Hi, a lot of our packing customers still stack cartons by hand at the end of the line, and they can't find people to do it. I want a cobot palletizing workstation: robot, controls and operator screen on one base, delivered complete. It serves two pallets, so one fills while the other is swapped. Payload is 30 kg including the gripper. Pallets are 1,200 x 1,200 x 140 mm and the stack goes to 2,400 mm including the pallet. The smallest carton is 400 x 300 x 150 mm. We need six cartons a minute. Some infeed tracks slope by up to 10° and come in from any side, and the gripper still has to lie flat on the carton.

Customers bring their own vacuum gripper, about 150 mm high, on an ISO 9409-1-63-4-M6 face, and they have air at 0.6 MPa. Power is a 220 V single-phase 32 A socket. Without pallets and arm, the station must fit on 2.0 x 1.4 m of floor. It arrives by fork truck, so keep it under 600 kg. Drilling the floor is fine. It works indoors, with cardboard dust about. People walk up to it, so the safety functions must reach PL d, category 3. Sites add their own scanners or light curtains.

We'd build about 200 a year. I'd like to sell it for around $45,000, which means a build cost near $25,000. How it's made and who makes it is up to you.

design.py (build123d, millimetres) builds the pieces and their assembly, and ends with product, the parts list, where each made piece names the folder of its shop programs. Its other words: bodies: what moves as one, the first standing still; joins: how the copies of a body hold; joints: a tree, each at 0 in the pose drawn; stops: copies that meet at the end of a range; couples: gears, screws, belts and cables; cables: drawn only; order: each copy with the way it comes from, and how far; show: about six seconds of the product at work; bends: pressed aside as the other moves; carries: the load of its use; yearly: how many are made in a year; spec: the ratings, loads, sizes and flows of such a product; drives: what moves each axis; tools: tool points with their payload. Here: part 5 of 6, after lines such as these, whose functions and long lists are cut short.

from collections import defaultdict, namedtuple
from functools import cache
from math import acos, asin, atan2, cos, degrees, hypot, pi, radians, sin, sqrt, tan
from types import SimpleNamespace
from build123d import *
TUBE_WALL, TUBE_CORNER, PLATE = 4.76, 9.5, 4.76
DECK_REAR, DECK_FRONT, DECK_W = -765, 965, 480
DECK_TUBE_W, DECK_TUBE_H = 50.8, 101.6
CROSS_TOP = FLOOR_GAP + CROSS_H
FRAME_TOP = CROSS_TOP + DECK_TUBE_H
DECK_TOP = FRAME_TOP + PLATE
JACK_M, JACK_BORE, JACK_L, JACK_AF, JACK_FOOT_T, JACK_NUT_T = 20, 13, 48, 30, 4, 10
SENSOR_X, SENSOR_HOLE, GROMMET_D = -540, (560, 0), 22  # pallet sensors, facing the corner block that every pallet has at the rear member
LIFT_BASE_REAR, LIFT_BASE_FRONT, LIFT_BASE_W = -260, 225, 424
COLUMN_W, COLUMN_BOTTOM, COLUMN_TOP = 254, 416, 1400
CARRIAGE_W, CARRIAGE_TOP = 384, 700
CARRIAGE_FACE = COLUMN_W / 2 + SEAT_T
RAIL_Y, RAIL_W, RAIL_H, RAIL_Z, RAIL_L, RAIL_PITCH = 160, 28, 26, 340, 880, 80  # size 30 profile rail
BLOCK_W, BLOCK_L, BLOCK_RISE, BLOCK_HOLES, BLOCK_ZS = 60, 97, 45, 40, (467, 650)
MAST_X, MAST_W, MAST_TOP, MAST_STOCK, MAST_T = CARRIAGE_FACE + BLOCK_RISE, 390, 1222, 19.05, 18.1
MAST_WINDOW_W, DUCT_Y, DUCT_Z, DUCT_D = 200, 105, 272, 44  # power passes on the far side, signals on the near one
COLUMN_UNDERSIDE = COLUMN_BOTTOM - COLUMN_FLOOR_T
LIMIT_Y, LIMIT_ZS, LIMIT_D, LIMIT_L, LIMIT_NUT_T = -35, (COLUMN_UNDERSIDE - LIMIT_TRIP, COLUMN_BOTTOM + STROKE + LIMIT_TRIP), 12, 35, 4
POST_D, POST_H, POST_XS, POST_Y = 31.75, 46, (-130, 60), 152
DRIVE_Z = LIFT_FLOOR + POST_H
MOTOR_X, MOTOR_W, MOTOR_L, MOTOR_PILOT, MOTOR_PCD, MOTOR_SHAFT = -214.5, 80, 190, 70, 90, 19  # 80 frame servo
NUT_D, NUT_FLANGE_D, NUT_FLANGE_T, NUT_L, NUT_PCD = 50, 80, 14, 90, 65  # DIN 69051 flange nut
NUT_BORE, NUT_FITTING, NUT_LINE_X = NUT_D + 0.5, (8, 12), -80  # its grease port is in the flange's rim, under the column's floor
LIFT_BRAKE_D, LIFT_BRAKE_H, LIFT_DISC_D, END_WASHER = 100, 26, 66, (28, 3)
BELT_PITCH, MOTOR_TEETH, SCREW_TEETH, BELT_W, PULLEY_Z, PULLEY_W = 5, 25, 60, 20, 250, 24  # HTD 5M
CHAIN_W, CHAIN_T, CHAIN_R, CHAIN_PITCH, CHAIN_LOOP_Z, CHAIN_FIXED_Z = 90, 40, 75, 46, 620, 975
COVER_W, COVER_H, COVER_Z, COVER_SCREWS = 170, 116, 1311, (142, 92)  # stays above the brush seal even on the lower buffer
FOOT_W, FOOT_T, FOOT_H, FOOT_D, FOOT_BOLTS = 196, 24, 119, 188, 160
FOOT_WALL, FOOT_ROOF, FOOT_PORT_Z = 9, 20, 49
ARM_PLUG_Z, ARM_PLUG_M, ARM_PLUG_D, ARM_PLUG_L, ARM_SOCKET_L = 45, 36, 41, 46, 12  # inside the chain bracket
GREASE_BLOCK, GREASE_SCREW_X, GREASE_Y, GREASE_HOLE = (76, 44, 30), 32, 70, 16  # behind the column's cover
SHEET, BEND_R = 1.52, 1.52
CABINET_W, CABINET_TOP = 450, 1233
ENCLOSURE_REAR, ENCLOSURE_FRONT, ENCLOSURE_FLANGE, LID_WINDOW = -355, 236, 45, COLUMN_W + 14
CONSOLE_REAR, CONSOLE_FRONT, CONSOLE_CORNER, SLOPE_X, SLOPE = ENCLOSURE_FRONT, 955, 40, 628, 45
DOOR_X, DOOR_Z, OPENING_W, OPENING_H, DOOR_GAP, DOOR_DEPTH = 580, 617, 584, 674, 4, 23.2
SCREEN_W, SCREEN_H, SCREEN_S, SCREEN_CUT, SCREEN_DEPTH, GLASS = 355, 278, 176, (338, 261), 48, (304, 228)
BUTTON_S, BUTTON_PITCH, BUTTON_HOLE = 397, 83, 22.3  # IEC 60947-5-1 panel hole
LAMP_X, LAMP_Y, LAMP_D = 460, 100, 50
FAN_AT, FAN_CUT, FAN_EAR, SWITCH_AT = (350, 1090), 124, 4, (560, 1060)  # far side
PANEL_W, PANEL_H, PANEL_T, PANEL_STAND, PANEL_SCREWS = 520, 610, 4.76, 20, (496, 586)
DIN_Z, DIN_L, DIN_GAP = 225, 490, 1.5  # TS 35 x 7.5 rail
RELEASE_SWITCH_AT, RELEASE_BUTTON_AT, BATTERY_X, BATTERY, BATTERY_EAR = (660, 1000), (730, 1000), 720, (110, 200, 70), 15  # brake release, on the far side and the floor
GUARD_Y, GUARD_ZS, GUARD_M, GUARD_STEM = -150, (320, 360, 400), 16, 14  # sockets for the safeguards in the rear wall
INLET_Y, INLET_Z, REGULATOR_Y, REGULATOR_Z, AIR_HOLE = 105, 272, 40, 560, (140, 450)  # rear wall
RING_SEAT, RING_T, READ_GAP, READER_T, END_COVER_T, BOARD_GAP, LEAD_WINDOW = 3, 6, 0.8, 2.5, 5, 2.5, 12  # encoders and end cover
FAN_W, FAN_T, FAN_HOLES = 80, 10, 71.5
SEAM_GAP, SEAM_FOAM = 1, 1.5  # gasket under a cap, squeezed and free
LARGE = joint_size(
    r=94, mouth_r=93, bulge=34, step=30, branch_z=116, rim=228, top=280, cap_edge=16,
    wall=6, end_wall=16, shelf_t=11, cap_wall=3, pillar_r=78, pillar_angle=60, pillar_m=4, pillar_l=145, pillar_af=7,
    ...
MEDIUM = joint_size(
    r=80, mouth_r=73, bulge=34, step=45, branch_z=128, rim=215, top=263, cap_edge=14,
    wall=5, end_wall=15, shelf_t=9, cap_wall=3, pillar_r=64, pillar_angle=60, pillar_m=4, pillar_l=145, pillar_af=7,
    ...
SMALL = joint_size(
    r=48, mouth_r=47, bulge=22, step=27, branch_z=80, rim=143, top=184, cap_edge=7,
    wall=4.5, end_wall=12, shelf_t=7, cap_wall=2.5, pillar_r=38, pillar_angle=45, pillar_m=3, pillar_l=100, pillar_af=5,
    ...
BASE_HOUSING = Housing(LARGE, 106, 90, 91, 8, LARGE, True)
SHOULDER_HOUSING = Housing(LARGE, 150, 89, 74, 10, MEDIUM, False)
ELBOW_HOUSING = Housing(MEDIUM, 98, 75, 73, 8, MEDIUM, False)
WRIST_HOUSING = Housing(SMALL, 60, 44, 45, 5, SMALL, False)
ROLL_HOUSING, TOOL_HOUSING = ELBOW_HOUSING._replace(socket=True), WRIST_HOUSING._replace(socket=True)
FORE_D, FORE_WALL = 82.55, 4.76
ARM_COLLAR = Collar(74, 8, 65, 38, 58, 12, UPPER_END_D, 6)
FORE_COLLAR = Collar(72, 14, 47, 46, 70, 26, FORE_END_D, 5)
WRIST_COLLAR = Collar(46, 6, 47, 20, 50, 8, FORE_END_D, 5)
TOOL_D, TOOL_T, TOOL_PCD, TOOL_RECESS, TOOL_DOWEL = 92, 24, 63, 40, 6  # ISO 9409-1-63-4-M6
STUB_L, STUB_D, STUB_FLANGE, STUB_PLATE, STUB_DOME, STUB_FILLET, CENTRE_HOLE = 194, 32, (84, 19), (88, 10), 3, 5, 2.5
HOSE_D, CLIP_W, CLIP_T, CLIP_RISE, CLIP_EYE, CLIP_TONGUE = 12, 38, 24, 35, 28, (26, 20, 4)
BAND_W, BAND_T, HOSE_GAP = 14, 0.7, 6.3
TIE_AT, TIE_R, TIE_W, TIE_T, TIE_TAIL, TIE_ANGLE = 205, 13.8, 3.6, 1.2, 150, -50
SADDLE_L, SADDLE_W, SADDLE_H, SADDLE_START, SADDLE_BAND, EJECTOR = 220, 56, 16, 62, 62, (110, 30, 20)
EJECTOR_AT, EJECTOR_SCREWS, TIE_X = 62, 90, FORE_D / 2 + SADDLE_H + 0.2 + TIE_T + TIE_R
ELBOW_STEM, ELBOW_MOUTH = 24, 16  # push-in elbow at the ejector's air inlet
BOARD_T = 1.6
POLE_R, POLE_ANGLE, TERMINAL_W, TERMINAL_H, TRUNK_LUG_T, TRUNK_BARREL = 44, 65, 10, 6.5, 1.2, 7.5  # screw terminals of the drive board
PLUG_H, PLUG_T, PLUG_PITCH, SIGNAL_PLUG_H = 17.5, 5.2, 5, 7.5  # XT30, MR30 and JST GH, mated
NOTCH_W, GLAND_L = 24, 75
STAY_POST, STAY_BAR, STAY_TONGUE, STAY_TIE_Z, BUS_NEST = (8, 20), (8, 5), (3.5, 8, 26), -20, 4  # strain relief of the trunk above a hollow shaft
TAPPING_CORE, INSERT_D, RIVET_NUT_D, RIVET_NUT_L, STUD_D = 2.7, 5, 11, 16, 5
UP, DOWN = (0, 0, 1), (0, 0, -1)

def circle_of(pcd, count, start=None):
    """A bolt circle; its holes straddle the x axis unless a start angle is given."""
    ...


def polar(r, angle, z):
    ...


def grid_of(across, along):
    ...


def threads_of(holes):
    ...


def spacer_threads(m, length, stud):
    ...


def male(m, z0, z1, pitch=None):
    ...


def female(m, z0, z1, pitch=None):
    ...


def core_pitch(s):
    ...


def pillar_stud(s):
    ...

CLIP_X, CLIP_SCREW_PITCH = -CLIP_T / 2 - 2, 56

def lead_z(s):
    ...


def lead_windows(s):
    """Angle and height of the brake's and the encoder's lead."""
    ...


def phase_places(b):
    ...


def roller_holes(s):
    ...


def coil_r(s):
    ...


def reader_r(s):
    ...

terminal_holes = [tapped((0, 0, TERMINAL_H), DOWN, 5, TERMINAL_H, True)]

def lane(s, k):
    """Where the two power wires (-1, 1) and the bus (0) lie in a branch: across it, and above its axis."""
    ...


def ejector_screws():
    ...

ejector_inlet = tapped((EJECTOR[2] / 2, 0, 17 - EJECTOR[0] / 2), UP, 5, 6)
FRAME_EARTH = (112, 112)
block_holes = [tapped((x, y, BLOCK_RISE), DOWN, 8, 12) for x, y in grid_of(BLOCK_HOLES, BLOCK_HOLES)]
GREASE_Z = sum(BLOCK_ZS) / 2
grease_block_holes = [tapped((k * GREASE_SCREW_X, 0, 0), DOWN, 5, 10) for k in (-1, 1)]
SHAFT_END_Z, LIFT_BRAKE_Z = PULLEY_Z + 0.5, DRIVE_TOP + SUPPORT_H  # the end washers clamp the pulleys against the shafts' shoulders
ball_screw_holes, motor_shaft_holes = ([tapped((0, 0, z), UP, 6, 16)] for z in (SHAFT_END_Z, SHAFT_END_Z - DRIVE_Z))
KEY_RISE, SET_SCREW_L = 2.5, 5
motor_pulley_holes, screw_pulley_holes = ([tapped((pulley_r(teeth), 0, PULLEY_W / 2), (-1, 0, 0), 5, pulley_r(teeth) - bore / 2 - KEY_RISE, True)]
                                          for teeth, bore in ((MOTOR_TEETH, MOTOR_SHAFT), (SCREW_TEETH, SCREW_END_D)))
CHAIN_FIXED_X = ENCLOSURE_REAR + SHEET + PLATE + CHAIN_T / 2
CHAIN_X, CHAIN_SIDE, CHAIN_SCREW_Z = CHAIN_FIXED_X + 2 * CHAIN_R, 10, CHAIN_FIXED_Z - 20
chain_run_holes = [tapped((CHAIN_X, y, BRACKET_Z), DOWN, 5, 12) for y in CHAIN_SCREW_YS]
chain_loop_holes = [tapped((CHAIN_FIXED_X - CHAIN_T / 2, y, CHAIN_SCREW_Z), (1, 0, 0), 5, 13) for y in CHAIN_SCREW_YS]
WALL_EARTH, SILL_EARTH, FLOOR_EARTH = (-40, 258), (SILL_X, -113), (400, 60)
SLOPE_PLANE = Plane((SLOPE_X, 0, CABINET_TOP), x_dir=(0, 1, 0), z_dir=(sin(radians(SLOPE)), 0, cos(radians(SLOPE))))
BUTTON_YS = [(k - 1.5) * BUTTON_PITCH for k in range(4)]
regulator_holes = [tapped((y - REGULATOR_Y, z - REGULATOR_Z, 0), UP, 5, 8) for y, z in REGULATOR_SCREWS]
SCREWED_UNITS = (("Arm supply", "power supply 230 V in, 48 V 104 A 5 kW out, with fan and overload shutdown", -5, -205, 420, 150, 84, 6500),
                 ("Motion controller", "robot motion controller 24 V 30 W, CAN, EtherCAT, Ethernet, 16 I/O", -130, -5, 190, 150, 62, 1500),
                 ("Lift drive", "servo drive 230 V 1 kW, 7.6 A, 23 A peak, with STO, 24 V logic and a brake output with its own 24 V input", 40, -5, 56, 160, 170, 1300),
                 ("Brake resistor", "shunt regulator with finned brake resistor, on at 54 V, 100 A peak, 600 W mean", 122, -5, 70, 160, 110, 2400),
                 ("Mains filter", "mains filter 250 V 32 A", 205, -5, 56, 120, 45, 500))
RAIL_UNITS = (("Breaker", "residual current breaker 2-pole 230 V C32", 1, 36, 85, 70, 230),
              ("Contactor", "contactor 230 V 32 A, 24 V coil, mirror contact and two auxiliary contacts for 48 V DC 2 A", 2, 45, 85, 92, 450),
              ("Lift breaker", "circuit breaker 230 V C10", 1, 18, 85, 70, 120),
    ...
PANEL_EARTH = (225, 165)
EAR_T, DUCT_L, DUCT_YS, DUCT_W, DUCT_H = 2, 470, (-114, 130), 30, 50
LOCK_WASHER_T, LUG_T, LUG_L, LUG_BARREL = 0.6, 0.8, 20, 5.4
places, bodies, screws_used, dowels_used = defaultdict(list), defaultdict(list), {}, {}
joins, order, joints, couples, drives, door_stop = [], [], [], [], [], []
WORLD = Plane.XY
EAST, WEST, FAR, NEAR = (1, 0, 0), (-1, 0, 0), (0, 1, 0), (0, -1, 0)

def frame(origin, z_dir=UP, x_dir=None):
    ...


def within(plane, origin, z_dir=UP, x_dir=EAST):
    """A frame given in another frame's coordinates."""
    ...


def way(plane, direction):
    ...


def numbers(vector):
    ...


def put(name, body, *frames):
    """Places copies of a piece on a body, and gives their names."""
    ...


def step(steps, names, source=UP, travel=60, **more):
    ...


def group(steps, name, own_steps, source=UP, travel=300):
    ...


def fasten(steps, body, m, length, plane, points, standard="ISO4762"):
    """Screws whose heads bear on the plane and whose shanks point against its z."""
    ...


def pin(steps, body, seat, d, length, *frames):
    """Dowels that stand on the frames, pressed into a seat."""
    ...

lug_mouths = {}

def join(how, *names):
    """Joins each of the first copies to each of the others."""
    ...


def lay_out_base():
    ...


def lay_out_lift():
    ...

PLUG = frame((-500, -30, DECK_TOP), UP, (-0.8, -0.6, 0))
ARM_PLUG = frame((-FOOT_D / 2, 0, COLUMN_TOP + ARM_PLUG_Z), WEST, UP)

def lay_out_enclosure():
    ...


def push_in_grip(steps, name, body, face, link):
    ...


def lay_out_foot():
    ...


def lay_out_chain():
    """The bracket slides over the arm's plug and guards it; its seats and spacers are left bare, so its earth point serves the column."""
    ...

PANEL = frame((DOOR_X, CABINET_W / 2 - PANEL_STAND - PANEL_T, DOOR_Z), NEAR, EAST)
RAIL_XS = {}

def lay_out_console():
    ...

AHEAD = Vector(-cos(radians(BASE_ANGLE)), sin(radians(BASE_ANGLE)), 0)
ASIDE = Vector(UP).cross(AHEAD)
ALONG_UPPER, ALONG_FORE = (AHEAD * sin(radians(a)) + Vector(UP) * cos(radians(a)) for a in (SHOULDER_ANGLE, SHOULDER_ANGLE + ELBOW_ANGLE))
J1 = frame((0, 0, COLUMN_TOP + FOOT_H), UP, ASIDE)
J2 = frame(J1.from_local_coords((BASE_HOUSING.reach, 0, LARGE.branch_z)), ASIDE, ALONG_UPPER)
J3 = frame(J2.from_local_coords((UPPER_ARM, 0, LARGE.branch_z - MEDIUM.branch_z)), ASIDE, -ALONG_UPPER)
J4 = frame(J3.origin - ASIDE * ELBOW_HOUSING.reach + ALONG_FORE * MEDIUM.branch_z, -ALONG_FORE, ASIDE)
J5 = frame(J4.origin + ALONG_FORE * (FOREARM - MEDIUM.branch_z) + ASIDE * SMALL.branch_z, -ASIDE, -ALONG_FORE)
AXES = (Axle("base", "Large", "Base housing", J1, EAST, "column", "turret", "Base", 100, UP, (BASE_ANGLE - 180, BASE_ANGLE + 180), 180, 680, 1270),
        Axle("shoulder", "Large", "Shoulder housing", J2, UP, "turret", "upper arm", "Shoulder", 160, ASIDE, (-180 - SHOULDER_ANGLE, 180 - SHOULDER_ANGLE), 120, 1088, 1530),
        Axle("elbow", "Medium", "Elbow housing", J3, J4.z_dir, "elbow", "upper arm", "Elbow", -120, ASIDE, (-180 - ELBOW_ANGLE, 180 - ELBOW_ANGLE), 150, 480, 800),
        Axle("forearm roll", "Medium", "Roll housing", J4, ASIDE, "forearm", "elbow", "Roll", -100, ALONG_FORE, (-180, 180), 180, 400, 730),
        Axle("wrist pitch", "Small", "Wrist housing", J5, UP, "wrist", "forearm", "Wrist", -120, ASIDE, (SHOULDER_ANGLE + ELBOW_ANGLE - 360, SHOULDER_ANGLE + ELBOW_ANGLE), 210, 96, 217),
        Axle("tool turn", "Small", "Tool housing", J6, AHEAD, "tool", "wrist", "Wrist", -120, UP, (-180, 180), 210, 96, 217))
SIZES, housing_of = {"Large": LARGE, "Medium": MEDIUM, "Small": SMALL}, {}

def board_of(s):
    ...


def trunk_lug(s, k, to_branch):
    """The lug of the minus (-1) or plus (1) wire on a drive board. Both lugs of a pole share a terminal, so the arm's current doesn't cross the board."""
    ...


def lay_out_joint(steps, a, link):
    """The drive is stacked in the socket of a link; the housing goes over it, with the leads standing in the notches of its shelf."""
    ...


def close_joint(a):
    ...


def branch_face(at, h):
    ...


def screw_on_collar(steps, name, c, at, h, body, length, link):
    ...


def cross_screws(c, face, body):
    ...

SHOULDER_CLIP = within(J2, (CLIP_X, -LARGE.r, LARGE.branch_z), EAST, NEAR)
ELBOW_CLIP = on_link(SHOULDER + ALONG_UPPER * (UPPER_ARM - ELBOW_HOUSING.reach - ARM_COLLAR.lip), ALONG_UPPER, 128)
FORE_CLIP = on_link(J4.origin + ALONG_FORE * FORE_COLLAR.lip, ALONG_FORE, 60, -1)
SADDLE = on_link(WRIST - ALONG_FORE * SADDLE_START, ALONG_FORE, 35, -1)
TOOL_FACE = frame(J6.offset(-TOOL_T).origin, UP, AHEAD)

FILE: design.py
def lay_out_arm():
    lay_out_joint(order, AXES[0], ["Foot-1"])
    push_in_grip(order, "Base grip", "turret", branch_face(J1, BASE_HOUSING), housing_of["base"])
    lay_out_joint(order, AXES[1], housing_of["base"])
    push_in_grip(order, "Shoulder grip", "upper arm", branch_face(J2, SHOULDER_HOUSING), housing_of["shoulder"])
    collar, face = screw_on_collar(order, "Arm collar", ARM_COLLAR, J2, SHOULDER_HOUSING, "upper arm", 25, housing_of["shoulder"])
    tube = step(order, put("Upper arm tube", "upper arm", face.offset(ARM_COLLAR.floor)), ALONG_UPPER)
    cross_screws(ARM_COLLAR, face, "upper arm")

    steps, socket = [], frame(J4.origin, ALONG_FORE, ASIDE)
    fore_collar = step(steps, put("Forearm collar", "forearm", socket))
    lay_out_joint(steps, AXES[3], fore_collar)
    push_in_grip(steps, "Elbow grip", "elbow", branch_face(J4, ROLL_HOUSING), housing_of["forearm roll"])
    lay_out_joint(steps, AXES[2], housing_of["forearm roll"])
    push_in_grip(steps, "Elbow grip", "upper arm", branch_face(J3, ELBOW_HOUSING), housing_of["elbow"])
    upper_collar, face = screw_on_collar(steps, "Arm collar", ARM_COLLAR, J3, ELBOW_HOUSING, "upper arm", 25, housing_of["elbow"])
    group(order, "elbow", steps, ALONG_UPPER, 80)
    cross_screws(ARM_COLLAR, face, "upper arm")
    join("glue", tube, collar, upper_collar)
    tube = step(order, put("Forearm tube", "forearm", socket.offset(FORE_COLLAR.floor)), ALONG_FORE)
    cross_screws(FORE_COLLAR, socket, "forearm")

    steps = []
    flange = step(steps, put("Tool flange", "tool", TOOL_FACE.offset(TOOL_T)))
    lay_out_joint(steps, AXES[5], flange)
    lay_out_joint(steps, AXES[4], housing_of["tool turn"])
    collar, face = screw_on_collar(steps, "Wrist collar", WRIST_COLLAR, J5, WRIST_HOUSING, "forearm", 18, housing_of["wrist pitch"])
    group(order, "wrist", steps, ALONG_FORE, 80)
    cross_screws(WRIST_COLLAR, face, "forearm")
    join("glue", tube, fore_collar, collar)
    for a in AXES:
        close_joint(a)

    pin(order, "tool", flange, TOOL_DOWEL, 16, within(TOOL_FACE, (TOOL_PCD / 2, 0, 9), DOWN))
    step(order, put("Tool stub", "tool", TOOL_FACE), DOWN, 30)
    fasten(order, "tool", 6, 30, within(TOOL_FACE, (0, 0, -STUB_FLANGE[1]), DOWN), circle_of(TOOL_PCD, 4))
    order[-1] = {"put": order[-1]["put"], "path": [[0, 0, -45], numbers(AHEAD * 100)]}

    step(order, put("Shoulder clip", "upper arm", SHOULDER_CLIP), SHOULDER_CLIP.x_dir, 20)
    fasten(order, "upper arm", 5, 12, within(SHOULDER_CLIP, (6, 0, 0), EAST, FAR), [(k * CLIP_SCREW_PITCH / 2, 0) for k in (-1, 1)], "ISO7380")
    for name, band, body, at, z, seat in (("Elbow clip", "Upper band", "upper arm", ELBOW_CLIP, -CLIP_TONGUE[1] / 2, "Arm collar-2"),
                                          ("Forearm clip", "Collar band", "forearm", FORE_CLIP, -CLIP_TONGUE[1] / 2, "Forearm collar-1"),
                                          ("Ejector saddle", "Forearm band", "forearm", SADDLE, SADDLE_BAND, "Forearm tube-1")):
        holder = step(order, put(name, body, at), at.x_dir, 30)
        order.append({"put": put(band, body, at.offset(z)), "in_place": "tied"})  # opened, wrapped round and screwed tight
        join("clamp", order[-1]["put"], holder, [seat])
    ejector = within(SADDLE, (FORE_D / 2 + SADDLE_H, 0, EJECTOR_AT))
    seat, spots = within(ejector, (0, 0, 0), EAST, UP), [(z - EJECTOR_AT, 0) for z in ejector_screws()]
    join("press", holder, step(order, put("Thread insert", "forearm", *[within(seat, p) for p in spots]), SADDLE.x_dir, 10))  # melted in
    step(order, put("Vacuum ejector", "forearm", ejector), SADDLE.x_dir, 20)
    fasten(order, "forearm", 4, 10, seat.offset(4), spots, "ISO7380")
    inlet = put("Tube elbow", "forearm", within(ejector, ejector_inlet.at, DOWN))
    order.append({"put": inlet, "path": [numbers(SADDLE.z_dir * -5), numbers(SADDLE.x_dir * 40)]})
    order.append({"put": put("Hose tie", "forearm", within(SADDLE, (TIE_X, 0, TIE_AT))), "in_place": "tied"})
    join("tie", order[-1]["put"], holder)


lay_out_base()
lay_out_lift()
lay_out_enclosure()
lay_out_foot()
lay_out_chain()
lay_out_console()
lay_out_arm()


# ---------------------------------------------------------------- cables and hoses
# 230 V 32 A: plug > mains lead 3 x 4 mm2 > main switch > breaker > filter > terminal row > control supply, through a fuse, and through both contactors > arm supply, and > 10 A breaker > lift drive.
# The lead's earth goes to the earth bar, and a wire from there to each of back plate, door, console, lift frame, enclosure and rear wall, and two of 6 mm2 through the drag chain to column and foot.
# The bus cable's screen bonds the housings beyond. The 48 V minus is earthed through the earth fault relay, which stops the station at 100 mA. Leads of several cores are drawn as one
# 48 V 104 A from the arm supply, which shuts down after 5 s of overload > 63 A breaker, with the shunt regulator behind it (5.4 kW peak; base and shoulder braking together return 3.2 kW)
# > red and black silicone wires of 10 mm2 through the drag chain, the plug at the foot and from terminal to terminal of the four drive boards > 15 A fuse on the roll joint's board
# > 1.5 mm2 and XT30 plugs to both wrist boards. The motion controller keeps the sum of the joints' power within the supply's.
# 24 V 10 A from the control supply: both controllers 1.7 A, lift drive's logic 0.6, lift's two brakes 1.3, contactors 0.5, touchscreen 1.1, safeguards 1.5, and 1.3 for gateway, relay, filter fan,
# the release battery's charger and, through the motion controller's I/O, lamps, buttons, sensors and ejector.
# Each joint's board drives its motor by three cores (large: 54 A rated, 101 A at the gear's peak, 6 mm2; medium: 30 and 55 A, 4 mm2; small: 9 and 21 A, 1 mm2),
# and its brake, 12 V fan and 5 V encoders by a lead each. At the axes' top speeds the windings give 43, 43 and 40 V between lines, under the rail's 48.
# The grey bus cable runs from the terminal row from board to board. It carries CAN, the safety controller's 24 V enable, the brakes' own 48 V 1.3 A, which comes through a 2 A fuse and both contactors,
# and a release core for each joint. On each board the enable frees the gate drivers and, through an AND gate, the brake's transistor.
# The lift's brakes get 24 V through a fuse and both contactors. From there the lift drive switches the motor's brake, which shares the motor's cable, and a two-pole output of the safety controller
# switches the ball screw's brake; it closes that brake if the motor's encoder and the command part, as when the belt fails.
# The safety controller (PL d, category 3) has two-channel inputs for the stop button and for three sockets in the rear wall: a scanner or light curtain at each pallet bay, and the cell's gate and
# further stop buttons. The site chooses these; an open socket counts as tripped. Each joint's two encoders send counted, checksummed frames that the board only passes on, and the lift drive passes on
# its safety encoder's; from them the safety controller watches speed, position and zones. A warning field limits the tool to 250 mm/s and bars that bay; a protective field stops arm and lift.
# A stop button, a gate or a broken limit stops in category 1: the motion controller brakes all axes at once, and after 0.5 s the safety controller drops the enable, the lift drive's STO and the contactors.
# Every brake then loses its current by two separate ways, whatever a processor does, and closes by its springs.
# Release without drive power or mains: battery 48 V > both contactors' mirror contacts > hold-to-run button > diode > the brakes' line. The key selector ties one joint's release core to minus,
# past that board's transistor, so only that brake lifts; the battery unit pulses it, so that a loaded joint sinks by steps.
# Air at 0.6 MPa: regulator > red tube in the drag chain > black hose along the arm > valve > red loop > ejector, whose vacuum port takes the gripper's hose; no gripper is fitted.
cables = []
RED, BLACK_WIRE, GREY, EARTH, SERVO_CABLE, HOSE = "#d0281c rubber", "black rubber", "grey rubber", "#7fb52a rubber", "#e87a14 rubber", "#1e1f22 rubber"
GREASE_LINE, BEND_RATIO = "white plastic", 4


def on(body, plane, *points):
    return [(body, plane.from_local_coords(p)) for p in points]


def lay(d, finish, stops):
    cables.append({"d": d, "finish": finish, "through": [[body, numbers(at), numbers(along.normalized())] for body, at, along in stops]})


def cable(d, finish, corners):
    """Straight runs from corner to corner, joined by arcs with a radius of four diameters, or less where the runs are too short."""
    spots = [p for _, p in corners]
    runs = [b - a for a, b in zip(spots, spots[1:])]
    halves = [0, *[tan(radians(a.get_angle(b)) / 2) for a, b in zip(runs, runs[1:])], 0]
    room = [min(BEND_RATIO * d, run.length / (a + b + 1e-9)) for run, a, b in zip(runs, halves, halves[1:])]
    stops = [(*corners[0], runs[0])]
    for k, (body, at) in enumerate(corners[1:], 1):
        back = min(room[k - 1:k + 1]) * halves[k]
        for run, side in zip(runs[k - 1:k + 1], (-1, 1)):
            stop = at + run.normalized() * side * back
            if (stop - stops[-1][1]).length > 1.5:
                stops.append((body, stop, run))
    lay(d, finish, stops)


def flowing(points, fixed):
    """Stops along a free curve, each heading from its neighbour before to its neighbour after, unless its heading is fixed."""
    spots = [p for _, p in points]
    return [(body, at, fixed.get(k) or (spots[k + 1] - at).normalized() + (at - spots[k - 1]).normalized()) for k, (body, at) in enumerate(points)]


# Inside the arm
# The motors' cores leave their cases in the glass-fibre sleeves that they come with, which aren't drawn
# Signal leads rise straight through the height of their keyed plugs; those plugs, and the bus terminator in the last board's free socket, aren't drawn
def arch(s, socket, riser, d, power=False, pole=0, by=()):
    """From a power or signal plug on the board up and over to where the cable goes down."""
    face, (x, y) = s.z_board + BOARD_T, socket
    top = face + (PLUG_H if power else SIGNAL_PLUG_H) + 3.1 * d
    return [(x, y + pole, face + PLUG_H * power), (x, y + pole, top), *[(*p, top) for p in by], (*riser[:2], top)]


def from_lug(s, k, to_branch):
    """From a trunk lug, level above the board, to where the wire goes down."""
    mouth = trunk_lug(s, k, to_branch).from_local_coords((LUG_L, 0, TRUNK_BARREL / 2 + 0.2))
    return [mouth, (s.riser_r * to_branch, lane(s, k)[0], mouth.Z)]


def from_branch(a, h, k, d):
    """From the board down beside the motor to the face of the branch."""
    s, b, (y, z) = h.size, board_of(h.size), lane(h.size, k)
    riser = (s.riser_r + (0 if k else 5 * (s is not SMALL)), y)
    start = from_lug(s, k, True) if k and s is not SMALL else arch(s, b.branch_power if k else b.branch_bus, riser, d, k != 0, k * PLUG_PITCH / 2)
    return on(a.body, a.at, *start, (*riser, s.branch_z + z), (riser[0] + 3.1 * d, y, s.branch_z + z), (h.reach + 6, y, s.branch_z + z))


def from_tube(a, k, d, through):
    """From the board down the hollow shaft to the output face, in line with a point."""
    s, b, spot = SIZES[a.size], board_of(SIZES[a.size]), a.at.to_local_coords(through)
    if a in AXES[:3]:
        start = from_lug(s, k, False) if k else arch(s, b.tube_bus, (BUS_NEST, 0), d)
        return on(a.body, a.at, *start, (*start[-1][:2], s.z_brake)) + on(a.output, a.at, (spot.X, spot.Y, s.z_spline), (spot.X, spot.Y, s.disc))
    return on(a.body, a.at, *arch(s, b.tube_power if k else b.tube_bus, (spot.X, spot.Y), d, k != 0, k * PLUG_PITCH / 2)) + on(a.output, a.at, (spot.X, spot.Y, s.disc))


def wire_arm():
    base, shoulder, elbow, roll, pitch, turn = AXES
    for k, finish in ((-1, BLACK_WIRE), (1, RED), (0, GREY)):
        size = lambda s: s.power_d if k else s.bus_d
        for a, h, b in ((base, BASE_HOUSING, shoulder), (roll, ROLL_HOUSING, elbow), (turn, TOOL_HOUSING, pitch)):
            start = from_branch(a, h, k, size(h.size))
            cable(size(h.size), finish, start[:-1] + from_tube(b, k, size(h.size), start[-1][1])[::-1])
        cable(size(MEDIUM), finish, from_branch(shoulder, SHOULDER_HOUSING, k, size(MEDIUM)) + from_branch(elbow, ELBOW_HOUSING, k, size(MEDIUM))[::-1])
        end = from_branch(pitch, WRIST_HOUSING, k, size(SMALL))
        cable(size(SMALL), finish, from_tube(roll, k, size(SMALL), end[-1][1]) + end[-2::-1])
    for a in AXES:
        s, b = SIZES[a.size], board_of(SIZES[a.size])
        for k, (x, y) in zip((-1, 0, 1), phase_places(b)):
            barrel = s.z_board + BOARD_T + TERMINAL_H + LUG_BARREL / 2 + 0.2
            start = arch(s, (x, y), (-s.lead_r, y), s.core_d, True) if s is SMALL else [(x - LUG_L, y, barrel), (-s.lead_r, y, barrel)]
            cable(s.core_d, SERVO_CABLE, on(a.body, a.at, *start, *[(-r, k * core_pitch(s), lead_z(s)) for r in (s.lead_r, coil_r(s) - 0.5)]))
        outside, past_shaft = (b.r + 6, ((8.5, 10), (8.5, -15))) if s is SMALL else (max(s.case_d / 2 + 9, b.r + 7), ())
        for socket, finish, r, by, (angle, z) in zip((b.brake, b.encoder), (BLACK_WIRE, GREY), (s.brake_d / 2, reader_r(s) - 1), ((), past_shaft), lead_windows(s)):
            cable(s.lead_d, finish, on(a.body, a.at, *arch(s, socket, polar(outside, angle, 0), s.lead_d, by=by), polar(outside, angle, z), polar(r, angle, z)))
        face = s.z_board + BOARD_T  # the joint's release core leaves the bus at its plug, and is spliced to the brake's switched core
        cable(1, RED, on(a.body, a.at, *[(x + 2.5, y, face + z) for (x, y), z in ((b.branch_bus, 0), (b.branch_bus, 21), (b.brake, 21), (b.brake, 0))]))
        for k, finish in ((-1, RED), (1, BLACK_WIRE)) if s is LARGE else ():
            socket, hub = (b.fan[0] + 0.7 * k, b.fan[1]), (0.7 * k - s.bulge / 2 + 10, 5)
            cable(1.3, finish, on(a.body, a.at, (*socket, face), (*socket, face + 26), (*hub, face + 26), (*hub, s.top - s.cap_wall - FAN_T)))


# In the console, in the back plate's coordinates
DUCT_END, laid_in_duct = DUCT_L / 2 + 28, [0]


def terminal(name, across=0, row=-1):
    """A terminal of a unit, and the duct that serves it."""
    unit = next((u for u in SCREWED_UNITS if u[0] == name), None)
    if unit:
        return (unit[2] + across, unit[3] + 12 - unit[5] / 2, unit[6] + 10, DUCT_YS[0])
    h, depth = next(u[4:6] for u in RAIL_UNITS if name.startswith(u[0]))
    return (RAIL_XS[name if name[-1].isdigit() else name + "-1"] + across, DIN_Z + row * 0.375 * h, 0.7 * depth, DUCT_YS[1])


def into_duct(end, d, layer):
    x, y, z, duct = end
    top = max(z + 3.5 * d, layer + 7 * d, DUCT_H + d) + 40 * (y > DIN_Z)
    return [(x, y, z), (x, y, top), (x, duct, top), (x, duct, layer)]


def next_layer():
    laid_in_duct[0] += 1
    return 10 + 7 * (laid_in_duct[0] % 6)


def link(d, finish, a, b):
    layer = next_layer()
    between = [] if a[3] == b[3] else [(DUCT_END, a[3], layer), (DUCT_END, b[3], layer)]
    cable(d, finish, on("frame", PANEL, *into_duct(a, d, layer), *between, *into_duct(b, d, layer)[::-1]))


def leave(d, end, side):
    """From a terminal to the rear (-1) or front (1) end of its duct."""
    layer = next_layer()
    return on("frame", PANEL, *into_duct(end, d, layer), (side * (DUCT_END + 6 * (side < 0) * d / 2), end[3], layer))


def onward(start, *points):
    """Carries a run on through points of the station; None keeps that coordinate of the point before."""
    for p in points:
        start = start + [("frame", Vector(*[old if new is None else new for old, new in zip(start[-1][1], p)]))]
    return start


def to_enclosure(d, end, y, z):
    """Out of the rear end of the duct, down, and through the grommet on that side."""
    return onward(leave(d, end, -1), (None, y, None), (None, None, z))


def wire_console():
    switch = (SWITCH_AT[0], CABINET_W / 2 - SHEET - 60, SWITCH_AT[1])
    for a, b in ((terminal("Breaker", -5), terminal("Mains filter", -10)), (terminal("Mains filter", 10), terminal("Terminal row", -45)), (terminal("Terminal row", -30), terminal("Contactor-1", -12)),
                 (terminal("Contactor-1", 2), terminal("Contactor-2", 12)), (terminal("Contactor-2", -12), terminal("Arm supply", 130))):
        link(7, BLACK_WIRE, a, b)
    link(7, BLACK_WIRE, terminal("Contactor-2", -12, 1), terminal("Lift breaker", 3, 1))
    link(5, BLACK_WIRE, terminal("Lift breaker"), terminal("Lift drive", -15))
    link(LARGE.power_d, RED, terminal("Arm supply", -95), terminal("Arm breaker", 0, 1))
    link(5, BLACK_WIRE, terminal("Terminal row", -15), terminal("Control supply", 20))
    link(LARGE.power_d, RED, terminal("Arm breaker", 5), terminal("Brake resistor", 10))
    link(LARGE.power_d, BLACK_WIRE, terminal("Arm supply", -40), terminal("Brake resistor", -10))
    for a, b in ((terminal("Arm breaker", -5), terminal("Terminal row", 10, 1)), (terminal("Terminal row", 0, 1), terminal("Contactor-1", 14, 1)), (terminal("Contactor-1", 14), terminal("Contactor-2", 18, 1)),
                 (terminal("Contactor-2", 18), terminal("Terminal row", 30, 1))):
        link(3, RED, a, b)  # the brakes' line
    for a, b in ((terminal("Control supply", -25), terminal("Terminal row", -20, 1)), (terminal("Terminal row", -10, 1), terminal("Contactor-1", -16, 1)), (terminal("Contactor-1", -18), terminal("Contactor-2", -18)),
                 (terminal("Contactor-2", -18, 1), terminal("Terminal row", -30, 1)), (terminal("Terminal row", -38, 1), terminal("Lift drive", 22)), (terminal("Terminal row", -46, 1), terminal("Safety controller", 28, 1))):
        link(3, RED, a, b)  # the 24 V of the lift's brakes
    for a, b in ((terminal("Control supply", -20), terminal("Motion controller", 60)), (terminal("Control supply", -10), terminal("Safety controller", -28)), (terminal("Control supply"), terminal("Service gateway", 8)),
                 (terminal("Control supply", -15), terminal("Lift drive", -11)), (terminal("Control supply", -20, 1), terminal("Earth fault relay", -4, 1)),
                 (terminal("Safety controller", -28, 1), terminal("Contactor-1", 0, 1)), (terminal("Safety controller", -20, 1), terminal("Contactor-2", 0, 1)), (terminal("Safety controller", -20), terminal("Lift drive", -7)),
                 (terminal("Safety controller", -12), terminal("Motion controller", 52)), (terminal("Motion controller", 44), terminal("Lift drive")), (terminal("Motion controller", 36), terminal("Service gateway", -8)),
                 (terminal("Safety controller", -4), terminal("Terminal row", 40, 1)), (terminal("Motion controller", -50), terminal("Terminal row", 50, 1)),
                 (terminal("Safety controller", -12, 1), terminal("Earth fault relay", 4, 1)), (terminal("Safety controller", 4), terminal("Lift drive", 3)),
                 (terminal("Contactor-1", 8, 1), terminal("Contactor-2", -6, 1))):
        link(3.5, GREY, a, b)
    link(4, BLACK_WIRE, terminal("Arm supply", -65), terminal("Earth fault relay", -4))
    link(4, EARTH, terminal("Earth fault relay", 4), terminal("Terminal row", 45))
    for d, finish, end, y in ((4, GREY, terminal("Terminal row", 56), 20), (3, RED, terminal("Contactor-1", 8), -20)):  # the release battery's charger and minus, and its plus
        cable(d, finish, onward(leave(d, end, 1), (None, y, None), (None, None, DECK_TOP + BATTERY[2] + 50), (BATTERY_X, None, None), (None, None, DECK_TOP + SHEET + BATTERY[2] + 8)))
    for d, finish, end, (x, z), depth in ((3, RED, terminal("Contactor-2", 6), (RELEASE_BUTTON_AT[0] - 4, RELEASE_BUTTON_AT[1]), 30), (3, RED, terminal("Terminal row", 20, 1), (RELEASE_BUTTON_AT[0] + 4, RELEASE_BUTTON_AT[1]), 30),
                                          (5, GREY, terminal("Terminal row", 56, 1), RELEASE_SWITCH_AT, 48 + SHEET)):
        cable(d, finish, onward(leave(d, end, 1), (None, 130, None), (None, None, z - 60), (x, None, None), (None, None, z), (None, CABINET_W / 2 - depth, None)))
    x, y, z, _ = terminal("Terminal row", 50)
    cable(4, EARTH, on("frame", PANEL, (x, y, z), (x, y, z + 20), (PANEL_EARTH[0] - LUG_L - 18, PANEL_EARTH[1], z + 20)) + lug_mouths["back plate"])
    inlet = on("frame", PANEL, terminal("Breaker", 0, 1)[:3])
    cable(9, BLACK_WIRE, onward(inlet, (None, 110, None), (None, None, switch[2]), (switch[0], None, None), switch))
    bar = on("frame", PANEL, terminal("Terminal row", -55, 1)[:3])
    cable(4, EARTH, onward(bar, (None, 125, None), (None, None, DOOR_Z + PANEL_H / 2), (switch[0] + 15, None, None), (None, None, switch[2] - 15), (None, switch[1], None)))
    cable(4, EARTH, onward(leave(4, terminal("Terminal row", 22), -1), (None, FLOOR_EARTH[1], None), (None, None, lug_mouths["console"][0][1].Z)) + lug_mouths["console"][1:])
    mouth = lug_mouths["door"]
    cable(3, EARTH, onward(leave(3, terminal("Terminal row", 40), -1), (None, -100, None), (None, None, DOOR_Z - 120), (DOOR_X - 150, -150, mouth[0][1].Z))
          + [("door", mouth[0][1] + Vector(90, 0, 0))] + mouth)

    for k, finish in ((-1, RED), (1, BLACK_WIRE)):
        fan = (FAN_AT[0], CABINET_W / 2 - 44, FAN_AT[1] + 3 * k)
        cable(2, finish, onward(leave(2, terminal("Control supply", 12 + 3 * k), -1), (None, 150 + 1.5 * k, None), (None, None, fan[2]), (fan[0], None, None), fan))
        cable(4, GREY, onward(leave(4, terminal("Motion controller", 24 + 4 * k), -1), (None, 60 + 5 * k, None), (None, None, CABINET_TOP - 60), (LAMP_X, k * LAMP_Y, None), (None, None, CABINET_TOP - 18)))
        sensor = (SENSOR_X, k * ((DECK_W - DECK_TUBE_W) / 2 - 16), CROSS_TOP - 10)
        cable(4, BLACK_WIRE, onward(leave(4, terminal("Motion controller", 8 + 4 * k), -1), (None, 30 + 3 * k, None), (None, None, DECK_TOP + 40), (SENSOR_HOLE[0], 3 * k, None), (None, None, FRAME_TOP - 40),
                                    (sensor[0], k * 120, None), (None, None, sensor[2]), sensor))
    behind = lambda y, s, depth: [("frame", SLOPE_PLANE.from_local_coords((y, -s, -z))) for z in (depth + 40, depth)]
    for d, end, ends in [(5, terminal("Safety controller", 0, 1), behind(BUTTON_YS[0], BUTTON_S, 48 + SHEET)), (6, terminal("Motion controller", -60), behind(40, SCREEN_S + 60, SCREEN_DEPTH)),
                         (4, terminal("Control supply", 10, 1), behind(70, SCREEN_S + 60, SCREEN_DEPTH)),
                         *[(3.5, terminal("Motion controller", -6 * k), behind(y, BUTTON_S, 30)) for k, y in enumerate(BUTTON_YS[1:], 1)]]:
        cable(d, GREY, onward(leave(d, end, 1), (None, ends[0][1].Y - 1, None)) + ends if abs(ends[0][1].Y) < 110 or ends[0][1].Y < 0 else leave(d, end, 1) + ends)

# In the column enclosure
def through_chain(start, across, out):
    """Up the rear wall, down into the drag chain, round its loop and up into the bracket. out: toward the outside of the loop."""
    fixed, reach = CHAIN_FIXED_X - out, (CHAIN_R + out) / cos(radians(15))
    loop = [(CHAIN_FIXED_X + CHAIN_R + x, across, CHAIN_LOOP_Z + z) for x, z, _ in (polar(reach, angle, 0) for angle in range(195, 360, 30))]
    return (onward(start, (fixed + 18, None, None), (None, None, CHAIN_FIXED_Z + 60), (fixed, across, None), *loop)
            + on("column", WORLD, (CHAIN_X + out, across, COLUMN_TOP + ARM_PLUG_Z - out)))


def to_arm(d, finish, start, across, out, beyond):
    """Through the chain to the arm's plug, and on from its socket."""
    plug, socket = (on("column", ARM_PLUG, (-out, across, z)) for z in (ARM_PLUG_L, -ARM_SOCKET_L))
    cable(d, finish, through_chain(start, across, out) + plug)
    cable(d, finish, socket + beyond)


def wire_lift():
    outer, height = ENCLOSURE_REAR - SHEET, COLUMN_TOP + ARM_PLUG_Z
    for k, d, finish, end, y, z in ((-1, LARGE.power_d, BLACK_WIRE, terminal("Arm supply", -110), DUCT_Y - 12, DUCT_Z + 4), (1, LARGE.power_d, RED, terminal("Arm breaker"), DUCT_Y - 6, DUCT_Z + 8),
                                    (0, LARGE.bus_d, GREY, terminal("Terminal row", -5), -DUCT_Y, DUCT_Z + 4)):
        across, rise = lane(LARGE, k)
        riser = [(-rise, across, height + 6)] if k else [(-60, -10, height + 6), (-rise, across, height + 32)]
        to_arm(d, finish, to_enclosure(d, end, y, z), across or -10, -6, on("column", WORLD, *riser) + from_tube(AXES[0], k, d, Vector(riser[-1]))[::-1])
    to_gland = lambda y: on("column", WORLD, (0, y, height - 6), (FOOT_D / 2 - 20, y, COLUMN_TOP + FOOT_PORT_Z), (FOOT_D / 2 + GLAND_L, y, COLUMN_TOP + FOOT_PORT_Z))
    to_arm(7, BLACK_WIRE, to_enclosure(7, terminal("Motion controller", -36), -DUCT_Y, DUCT_Z - 8), -HOSE_GAP, 6, to_gland(-HOSE_GAP))
    port = [("frame", Vector(outer - 32, REGULATOR_Y + 27, REGULATOR_Z))]
    to_arm(10, RED, onward(port, (None, AIR_HOLE[0], None), (outer - 90, None, AIR_HOLE[1])), HOSE_GAP, 6, to_gland(HOSE_GAP))
    mouth = lug_mouths["foot"][1][1]
    to_arm(4, EARTH, to_enclosure(4, terminal("Terminal row", 34), DUCT_Y + 2, DUCT_Z - 2), 10, -6, on("column", WORLD, (mouth.X, 10, height + 6), (mouth.X, 40, height + 12), (mouth.X, 40, mouth.Z), mouth))
    mouth = lug_mouths["column"][1][1]
    cable(4, EARTH, through_chain(to_enclosure(4, terminal("Terminal row", 26), DUCT_Y - 4, DUCT_Z - 4), 15, -2) + on("column", WORLD, (CHAIN_X - 30, mouth.Y, height), (CHAIN_X - 60, mouth.Y, mouth.Z), mouth))
    for k, (z, (across, rise)) in enumerate(zip(GUARD_ZS, ((-14, -4), (-8, 4), (8, 4)))):
        cable(5, GREY, onward(to_enclosure(5, terminal("Safety controller", 12 + 8 * k), across - DUCT_Y, DUCT_Z + rise), (LIFT_BASE_REAR - 10 * (2 - k), None, None), (None, GUARD_Y, z), (outer + GUARD_STEM, None, None)))
    for d, finish, across, y, z, x in ((6.5, SERVO_CABLE, 15, DUCT_Y + 5, DUCT_Z + 12, 5), (5, GREY, 7, DUCT_Y + 12, DUCT_Z + 8, -5)):
        cable(d, finish, onward(to_enclosure(d, terminal("Lift drive", across), y, z), (POST_XS[1] + 90, None, None), (POST_XS[1] + 40, y + 12, DRIVE_Z - 12), (MOTOR_X + x, None, None),
                                (None, None, DRIVE_Z + MOTOR_L - 30), (None, MOTOR_W / 2 + 12, None)))
    cable(4, EARTH, onward(to_enclosure(4, terminal("Terminal row", 30), FRAME_EARTH[1], DUCT_Z - 12), (MAST_X - 12, None, None)) + lug_mouths["frame"])
    cable(4, EARTH, onward(to_enclosure(4, terminal("Terminal row", 14), SILL_EARTH[1], WALL_EARTH[1]), (LIFT_BASE_REAR, None, None)) + lug_mouths["enclosure"])
    cable(4, EARTH, onward(to_enclosure(4, terminal("Terminal row", 6), 8 - DUCT_Y, WALL_EARTH[1]), (lug_mouths["rear wall"][0][1].X, None, None)) + lug_mouths["rear wall"][1:])
    cable(4, BLACK_WIRE, onward(to_enclosure(4, terminal("Safety controller", 20, 1), DUCT_Y - 12, DUCT_Z - 6), (POST_XS[1] + 60, None, None), (None, None, LIFT_BRAKE_Z + 16), (0, None, None), (None, LIFT_BRAKE_D / 2, None)))
    for k, z in zip((-1, 1), LIMIT_ZS):
        cable(3, BLACK_WIRE, onward(to_enclosure(3, terminal("Motion controller", -26 + 2 * k), LIMIT_Y, z), (MAST_X - LIMIT_NUT_T + LIMIT_L, None, None)))
    outlet = lambda x: (x, TUBE_WALL + (GREASE_BLOCK[2] - COLUMN_W) / 2, COVER_Z - GREASE_BLOCK[1] / 2)
    flange = COLUMN_UNDERSIDE - NUT_FLANGE_T / 2
    cable(4, GREASE_LINE, on("column", WORLD, outlet(-24), (-24, outlet(0)[1], CARRIAGE_TOP), (NUT_LINE_X, 0, GREASE_Z), (NUT_LINE_X, 0, flange), (-NUT_FLANGE_D / 2 - NUT_FITTING[1], 0, flange)))
    for n, (side, end) in enumerate(grid_of(2, 2)):
        x, z, nipple = 12 * n - 12, GREASE_Z + 3 * end, CARRIAGE_FACE + 10
        cable(4, GREASE_LINE, on("column", WORLD, outlet(x), (x, outlet(0)[1], GREASE_Z + 300), (90 - 5 * end, side * GREASE_Y, GREASE_Z + 100), (90 - 5 * end, side * GREASE_Y, z), (nipple, side * GREASE_Y, z),
                                 (nipple, side * RAIL_Y, z), (nipple, side * RAIL_Y, BLOCK_ZS[end > 0] - end * BLOCK_L / 2)))

    lead = [("frame", Vector(SWITCH_AT[0], CABINET_W / 2 - 32, SWITCH_AT[1] - 31))]
    cable(12, BLACK_WIRE, onward(lead, (None, None, SWITCH_AT[1] - 80), (CONSOLE_REAR + 50, None, None), (None, INLET_Y, DOOR_Z + 250), (None, None, INLET_Z), (outer - 26, None, None)))


# Outside
COIL, COIL_TURNS = (-660, 10, 95, 160), 2


def wire_outside():
    elbow = frame(J3.offset(MEDIUM.branch_z).origin, ASIDE, ALONG_UPPER)
    eye = lambda body, clip, r, z: on(body, clip, (r + CLIP_RISE, 0, z))
    points = (on("column", WORLD, (FOOT_D / 2 + GLAND_L, 0, COLUMN_TOP + FOOT_PORT_Z), (270, 0, 1470), (370, -10, 1490), (490, -50, 1400), (430, -120, 1295), (325, -180, 1350), (225, -220, 1480))
              + eye("upper arm", SHOULDER_CLIP, 0, 0) + on("upper arm", WORLD, (-130, -175, 1885)) + eye("upper arm", ELBOW_CLIP, ARM_COLLAR.lip_r, CLIP_T / 2)
              + on("upper arm", elbow, (-55, -90, -20), (-50, -80, 50), (-90, -55, 100), (-145, -65, 75), (-150, -105, 10), (-90, -135, -45))
              + on("elbow", elbow, (10, -110, -80), (85, -50, -105), (100, 30, -130))
              + eye("forearm", FORE_CLIP, FORE_COLLAR.lip_r, CLIP_T / 2) + on("forearm", SADDLE, (72, 0, 400), (TIE_X + 1, 0, TIE_AT), (80, 0, 140)))
    stops = flowing(points, {0: Vector(EAST), 7: ALONG_UPPER, 9: ALONG_UPPER, 19: ALONG_FORE, len(points) - 1: ALONG_FORE})
    sides = [Vector(FAR)]
    for _, _, along in stops[1:]:
        sides.append((sides[-1] - along.normalized() * sides[-1].dot(along.normalized())).normalized())
    ends = {}
    for k, d in ((1, HOSE_D), (-1, 10)):
        line = [(body, at + side * k * HOSE_GAP, along) for (body, at, along), side in zip(stops, sides)]
        ends[k] = line[-1]
        lay(d, HOSE, line if k > 0 else [*line[:-1], ("forearm", SADDLE.from_local_coords((FORE_D / 2 + SADDLE_H + 10, 0, EJECTOR_AT + 38)), ALONG_FORE)])
    valve = lambda z: ("forearm", SADDLE.from_local_coords((FORE_D / 2 + SADDLE_H + EJECTOR[2] + 9, 0, EJECTOR_AT + z)), ALONG_FORE)
    lay(8, RED, [ends[1], valve(36)])
    nose = FORE_D / 2 + SADDLE_H + EJECTOR[2] / 2
    bend = EJECTOR_AT + ejector_inlet.at[2] - ELBOW_STEM
    loop = (((nose + 6, -ELBOW_MOUTH - 22, bend + 22), DOWN), ((nose, -ELBOW_MOUTH, bend), FAR))
    lay(6, RED, [valve(8), *[("forearm", SADDLE.from_local_coords(p), way(SADDLE, heading)) for p, heading in loop]])

    x, y, half_l, half_w = COIL
    turns = [(x + (half_l - k / 2) * cos(radians(a)), y + (half_w - 3 * k) * sin(radians(a)), DECK_TOP + 6.2 + 6 * (k // 8)) for k, a in enumerate(range(45, 360 * COIL_TURNS - 89, 45))]
    points = on("frame", WORLD, (ENCLOSURE_REAR - SHEET - 26, INLET_Y, INLET_Z), (-490, 50, DECK_TOP + 15), *turns) + on("frame", PLUG, (75, 0, 29))
    lay(12, BLACK_WIRE, flowing(points, {0: Vector(WEST), len(points) - 1: -PLUG.x_dir}))


wire_console()
wire_lift()
wire_arm()
wire_outside()


# ---------------------------------------------------------------- what each piece is
BLACK, WHITE, ORANGE, SILVER, LINK_BLACK = "#2e3033 paint", "#d5d6d2 paint", "#ff9012 paint", "#c6cbcd paint", "#26282c paint"
S235, DC01, AL6061, A356 = "mild steel S235", "steel DC01", "aluminium 6061-T6", "aluminium A356"
MADE = ((S235, BLACK, ("Deck rail", "Deck end", "Deck bolster", "Deck plate", "Rear cross member", "Front cross member", "Cross member cap", "Anchor block", "Bracket pad", "Floor bracket", "Lift base", "Mast",
                       "Mast cheek", "Column", "Column top", "Column bottom", "Carriage", "Chain bracket", "Chain bracket cap")),
        (S235, "blackened steel", ("Stop block", "Drive plate", "Motor plate", "Drive post", "Bracket spacer")),
        (S235, ORANGE, ("Guide bar", "Guide bar plate")),
        (S235, WHITE, ("Enclosure sill", "Chain anchor", "Side jamb", "Head jamb", "Sill jamb", "Door stay")),
        (DC01, WHITE, ("Enclosure side", "Enclosure lid", "Enclosure back", "Console wrap", "Console top", "Console floor", "Door")),
        (DC01, BLACK, ("Column cover",)),
        ("aluminium 5052-H32", "aluminium", ("Back plate",)),
        ("stainless steel 303", "stainless steel", ("Hinge pin",)),
        (A356, SILVER, ("Foot", "Base housing", "Shoulder housing", "Elbow housing", "Roll housing", "Wrist housing", "Tool housing")),
        ("ABS V0", "#2c2d32 plastic", [f"{size} cap" for size in SIZES]),
        ("aluminium 7075-T6", "aluminium", [f"{size} output flange" for size in SIZES]),
        (AL6061, "aluminium", [f"{size} {part}" for size in SIZES for part in ("gear case", "bearing plate", "motor case", "end cover")]),
        ("stainless steel 304", "chrome", [f"{size} cable tube" for size in SIZES]),
        ("alloy steel 42CrMo4", "steel", [f"{size} rotor shaft" for size in SIZES]),
        ("FR4", "green plastic", ("Drive board", "Wrist board")),
        (AL6061, LINK_BLACK, ("Arm collar", "Forearm collar", "Wrist collar")),
        ("aluminium 6063-T6", LINK_BLACK, ("Upper arm tube", "Forearm tube")),
        (AL6061, "#dcdfe1 paint", ("Tool flange", "Tool stub")),
        ("PA12", "black plastic", ("Shoulder clip", "Elbow clip", "Forearm clip", "Ejector saddle", "Trunk stay")),
        ("rubber EPDM", "black rubber", ("Base grip", "Shoulder grip", "Elbow grip")))
pieces = {name: {"folder": name.lower().replace(" ", "_"), "material": material, "finish": finish} for material, finish, names in MADE for name in names}
pieces |= {name: {"bought": f"{standard} M{m}x{length}"} for name, (standard, m, length) in screws_used.items()}
for name in ("Button screw M5x8", "Cap screw M6x30", "Cap screw M12x25", "Cap screw M12x40"):  # their heads show
    pieces[name]["finish"] = "zinc steel"
pieces |= {name: {"bought": f"ISO2338 {d}x{length}"} for name, (d, length) in dowels_used.items()}
pieces |= {name: {"bought": what} for name, what in (("Washer M10", "ISO7089 M10"), ("Washer M12", "ISO7089 M12"), ("Clinch nut", "CLINCH M6"), ("Standoff", f"STANDOFF M6x{PANEL_STAND}"),
                                                     ("Hinge nut", "ISO4035 M6"), ("Foot lock nut", "ISO4035 M16"), ("Jack nut", "ISO4035 M20x1.5"), ("Tapping screw", "TAPPING 3.5x13"),
                                                     ("Earth stud", "STUD M5x12"), ("Earth nut", "ISO4032 M5"), ("Thread insert", "INSERT M4x6"), ("Set screw", f"ISO4026 M5x{SET_SCREW_L}"))}


def buy(name, what, finish, material, grams, threads=None, **more):
    pieces[name] = {"bought": what, "finish": finish, "material": material, "grams": grams, **({"threads": threads} if threads else {}), **more}


# Catalogue masses in grams: flexspline, circular spline, wave generator, roller rings, ball rings, stator, rotor, brake, disc, reader, encoder rings.
JOINT_GRAMS = {"Large": (520, 1500, 1180, 950, 1400, 18, 34, 1750, 650, 620, 85, 45, 48, 17), "Medium": (280, 760, 640, 560, 760, 11, 22, 950, 380, 520, 80, 45, 40, 10),
               "Small": (70, 200, 150, 150, 200, 7, 15, 270, 95, 150, 30, 15, 25, 3)}
MOTORS = {"Large": "2 kW, 8.5 Nm at 54 A and 2250 rpm, 19 Nm peak, 13.5 V at 1000 rpm, 3200 rpm at most", "Medium": "1 kW, 5 Nm at 30 A and 1900 rpm, 11 Nm peak, 14.3 V at 1000 rpm, 3000 rpm at most",
          "Small": "400 W, 1 Nm at 9 A and 3800 rpm, 3 Nm peak, 9.5 V at 1000 rpm, 4200 rpm at most"}
BRAKES, GEAR_SIZES, BALLS = {"Large": 10, "Medium": 6.5, "Small": 1.5}, {"Large": 50, "Medium": 40, "Small": 25}, {"Large": 6810, "Medium": 6808, "Small": 6805}
TUBE_BALLS = {"Large": 6706, "Medium": 6705, "Small": 6702}
for a in AXES:
    for part, grams in zip(("flexspline", "circular spline", "wave generator"), JOINT_GRAMS[a.size]):
        buy(f"{a.gear} {part}", f"strain wave reducer set, size {GEAR_SIZES[a.size]}, {abs(a.ratio)}:1", "steel", "steel", grams)
for size, s in SIZES.items():
    inner, outer, race, shell, coils, magnets, brake, disc, reader, motor_ring, output_ring = JOINT_GRAMS[size][3:]
    roller, ball = f"crossed roller bearing {s.hub_d} x {s.gear_d} x {s.roller_w} with lip seal and mounting holes", f"sealed ball bearing {BALLS[size]}-2RS"
    motor, holding = f"frameless servo motor {s.stator_d} x {s.stack_l}, 48 V, {MOTORS[size]}", f"spring-applied brake 48 V 10 W, {BRAKES[size]} Nm"
    encoder = f"dual absolute ring encoder 5 V, 19 bit, with safety frames to PL d, for a shaft of {s.shaft_d}"
    buy(f"{size} roller inner ring", roller, "steel", "bearing steel 100Cr6", inner)
    buy(f"{size} roller outer ring", roller, "steel", "bearing steel 100Cr6", outer, threads_of(roller_holes(s)))
    buy(f"{size} ball inner ring", ball, "steel", "bearing steel 100Cr6", race)
    buy(f"{size} ball outer ring", ball, "steel", "bearing steel 100Cr6", shell)
    for which in ("inner", "outer"):
        buy(f"{size} tube bearing {which} ring", f"sealed ball bearing {TUBE_BALLS[size]}-2RS", "steel", "bearing steel 100Cr6", round(s.thin_ball_d / 10))
    buy(f"{size} shim", f"shim ring for a bearing of {s.ball_d}, in steps of 0.05", "steel", "spring steel", round(s.ball_d / 20))
    buy(f"{size} shaft seal", f"radial shaft seal {s.tube_d} x {s.seal_d} x {s.seal_w}", "black rubber", "rubber NBR", round(s.seal_d * s.seal_w / 40))
    buy(f"{size} ring screw", f"cap screw M{s.ring_m} x {s.ring_l}, class 12.9, with captive washer", "blackened steel", "steel", round(s.ring_m**2 * (s.ring_l + 2.5 * s.ring_m) / 170),
        [male(s.ring_m, 2 * s.ring_m + 12 - s.ring_l, -s.ring_l)])
    buy(f"{size} diamond pin", f"diamond locating pin, {s.stack_pin_l} long, hardened: head {s.stack_pin_d} g6, round shank {s.pin_d} p6", "steel", "bearing steel 100Cr6", round(s.stack_pin_d**2 * s.stack_pin_l / 200, 1))
    buy(f"{size} stator", motor, "copper", "electrical steel M270-35A", coils)
    buy(f"{size} rotor", motor, "dark grey paint", "steel", magnets)
    buy(f"{size} brake", holding, "zinc steel", "steel", brake)
    buy(f"{size} brake disc", holding, "blackened steel", "steel", disc)
    buy(f"{size} encoder reader", encoder, "blue plastic", "FR4", reader)
    buy(f"{size} motor encoder ring", encoder, "blackened steel", "stainless steel 430", motor_ring)
    buy(f"{size} output encoder ring", encoder, "blackened steel", "stainless steel 430", output_ring)
    buy(f"{size} cap pillar", f"hexagon spacer M{s.pillar_m} x {s.pillar_l}", "aluminium", "aluminium", round(s.pillar_af**2 * s.pillar_l / 430), spacer_threads(s.pillar_m, s.pillar_l, pillar_stud(s)))
    buy(f"{size} cable bush", f"edge bush for a bore of {s.tube_d - 2 * s.tube_wall:.0f}", "black plastic", "PA6", 1)
    buy(f"{size} lead grommet", f"slit grommet {LEAD_WINDOW} for a lead of {s.lead_d}", "black rubber", "rubber EPDM", 0.6)
    for where, bore in (("hub", s.hub_d), ("spigot", s.spigot_d)):
        pieces[f"{size} {where} O-ring"] = {"bought": f"ORING {bore - 2 * s.cord:g}x{s.cord}", "material": "rubber NBR"}
    buy(f"{size} cap gasket", f"self-adhesive foam seal {s.wall} x {SEAM_FOAM}", "black rubber", "foam", 1)
for kind, s in (("Drive", LARGE), ("Wrist", SMALL)):
    buy(f"{kind} board spacer", f"solder-on spacer for M{s.small_m}, {BOARD_GAP} long", "nickel", "steel", 0.5)
buy("Board terminal", "screw terminal M5 for circuit boards, 85 A", "nickel", "brass", 5, threads_of(terminal_holes))
buy("Trunk lug", "crimp ring lug M5, 10 mm2", "nickel", "copper", 4)
buy("Phase lug", "crimp ring lug M5, 2.5 to 6 mm2", "nickel", "copper", 2.5)
buy("Power plug", "XT30 socket with its plug, 15 A, 30 A peak", "yellow plastic", "PA6-GF30 V0", 2)
buy("Motor plug", "MR30 socket with its plug, 3 poles, 15 A, 30 A peak", "yellow plastic", "PA6-GF30 V0", 3)
buy("Heat pad", "self-adhesive soft silicone gap pad 3 thick, 6 W/m K", "blue rubber", "silicone", 5)
for name, what, *_, grams in SCREWED_UNITS:
    buy(name, what, "aluminium" if name != "Lift drive" else "dark grey plastic", "aluminium", grams)
for name, what, *_, grams in RAIL_UNITS:
    buy(name, what, "yellow plastic" if name == "Safety controller" else "light grey plastic", "PA6-GF30 V0", grams)
LOCK, SCREEN, LAMP = "cabinet lock with handle, cam and key", "15 inch panel touchscreen 24 V 25 W with clamps", "dome signal lamp 24 V 2 W"
CHAIN = f"closed drag chain 32 x 70, R{CHAIN_R}, 30 links with lids and end links"
STOP, SWITCH = "emergency stop button 22 mm, two opening contacts, 24 V", "main switch 2-pole 230 V 32 A"
BALL_SCREW, SUPPORT, SERVO = "ball screw 32 x 10 with flange nut", "flanged ball screw support bearing, bore 25, with locknut", "servo motor 230 V 1 kW, 3.2 Nm, 3000 rpm, with 24 V 11 W brake and absolute safety encoder"
LIFT_BRAKE = "spring-applied brake 24 V 20 W, 8 Nm, with keyed hub"
buy("Weld nut", "weld nut DIN 929 M16", "steel", "mild steel S235", 28, [female(16, 0, 13)])
buy("Levelling foot", "levelling foot M16 x 70, pad 64", "blackened steel", "steel", 310, [male(16, 6, 80)])
buy("Jack screw", f"hollow levelling screw M{JACK_M} x 1.5 x {JACK_L}, bore {JACK_BORE}, class 8.8", "zinc steel", "steel", 80, [male(JACK_M, JACK_FOOT_T, JACK_L)])
buy("Rivet nut", "knurled flush rivet nut M8", "zinc steel", "steel", 6, [female(8, 0, -RIVET_NUT_L)])
buy("Wide washer", "washer ISO 7093 8.4 x 24 x 2", "zinc steel", "steel", 6)
buy("Duct bush", f"edge bush for a bore of {DUCT_D}", "black plastic", "PA6", 4)
buy("Line bush", f"edge bush for a bore of {GREASE_HOLE}", "black plastic", "PA6", 0.5)
buy("Pallet sensor", "photoelectric sensor 24 V 1 W", "black plastic", "PBT-GF30", 40)
buy("Limit sensor", "inductive limit sensor M12 x 1, 4 mm, 24 V 0.5 W", "nickel", "brass", 20, [male(LIMIT_D, 0, -LIMIT_L, 1)])
buy("Sensor nut", "thin nut M12 x 1", "nickel", "brass", 4, [female(LIMIT_D, 0, LIMIT_NUT_T, 1)])
buy("Grease distributor", "progressive grease distributor, one nipple, five outlets", "zinc steel", "steel", 620, threads_of(grease_block_holes))
buy("Lift brake", LIFT_BRAKE, "zinc steel", "steel", 1050)
buy("Lift brake disc", LIFT_BRAKE, "blackened steel", "steel", 190)
buy("Brake sleeve", "spacer sleeve 8.4 x 15 x 23", "zinc steel", "steel", 22)
buy("End washer", "shaft end washer 6.6 x 28 x 3", "zinc steel", "steel", 14)
buy("Buffer", "rubber buffer 25 x 15 with M6 stud", "black rubber", "rubber NR", 18, [male(6, 0, -12)])
buy("Rail", f"profile rail HGR30 x {RAIL_L}", "steel", "hardened shaft steel", 3930)
buy("Rail block", "ball rail block HGH30CA", "steel", "bearing steel 100Cr6", 880, threads_of(block_holes))
buy("Ball screw", BALL_SCREW, "steel", "hardened shaft steel", 4200, threads_of(ball_screw_holes))
buy("Ball nut", BALL_SCREW, "steel", "bearing steel 100Cr6", 1000)
buy("Screw support", SUPPORT, "blackened steel", "steel", 950)
buy("Support inner rings", SUPPORT, "steel", "bearing steel 100Cr6", 380)
buy("Lift motor", SERVO, "black paint", "aluminium", 3100)
buy("Lift motor shaft", SERVO, "steel", "steel", 1100, threads_of(motor_shaft_holes))
buy("Motor pulley", f"toothed pulley HTD 5M, {MOTOR_TEETH} teeth, with keyway", "aluminium", "aluminium", 60, threads_of(motor_pulley_holes))
buy("Screw pulley", f"toothed pulley HTD 5M, {SCREW_TEETH} teeth, with keyway", "aluminium", "aluminium", 420, threads_of(screw_pulley_holes))
buy("Lift belt", "toothed belt HTD 645-5M-20", "black rubber", "rubber CR", 50)
buy("Drag chain run", CHAIN, "black plastic", "PA6-GF30", 1260, threads_of(chain_run_holes))
buy("Drag chain loop", CHAIN, "black plastic", "PA6-GF30", 940, threads_of(chain_loop_holes))
buy("Cable gland", "cable gland M20 with strain relief", "black plastic", "PA6", 12, [male(20, 0, -9)])
buy("Gland nut", "gland locknut M20", "black plastic", "PA6", 3, [female(20, 0, 6)])
buy("Hose gland", "hose gland M32 with bend protection", "black plastic", "PA6", 30, [male(32, 0, -9)])
buy("Small grommet", f"grommet {GROMMET_D}", "black rubber", "rubber EPDM", 2)
buy("Duct grommet", f"grommet {DUCT_D}", "black rubber", "rubber EPDM", 5)
buy("Air regulator", "filter regulator G3/8 with gauge, 0.6 MPa", "light grey paint", "aluminium", 450, threads_of(regulator_holes))
buy("Mains plug", "mains plug 3-pole 230 V 32 A", "white plastic", "PA6-GF30 V0", 210)
buy("Lock washer", "serrated lock washer DIN 6798 A 5.3", "zinc steel", "spring steel", 0.3)
buy("Earth lug", "crimp ring lug M5, 2.5 to 6 mm2", "nickel", "copper", 2.5)
buy("DIN rail", "DIN rail TS 35 x 7.5", "zinc steel", "steel", 160)
buy("Wiring duct", "slotted wiring duct 30 x 50", "grey plastic", "PVC", 120)
buy("Filter fan", "filter fan 24 V 6 W, 152 square", "light grey plastic", "ABS V0", 420)
FILTER, ARM_CONNECTOR = "fan filter 80 x 80 x 10 with guard, water-repellent mat and M4 corners, IP54", "keyed hybrid connector with bayonet, 2 x 120 A, earth, 16 signal poles and air 10"
RELEASE = "key selector switch 22 mm, off and six ways, 48 V 1 A"
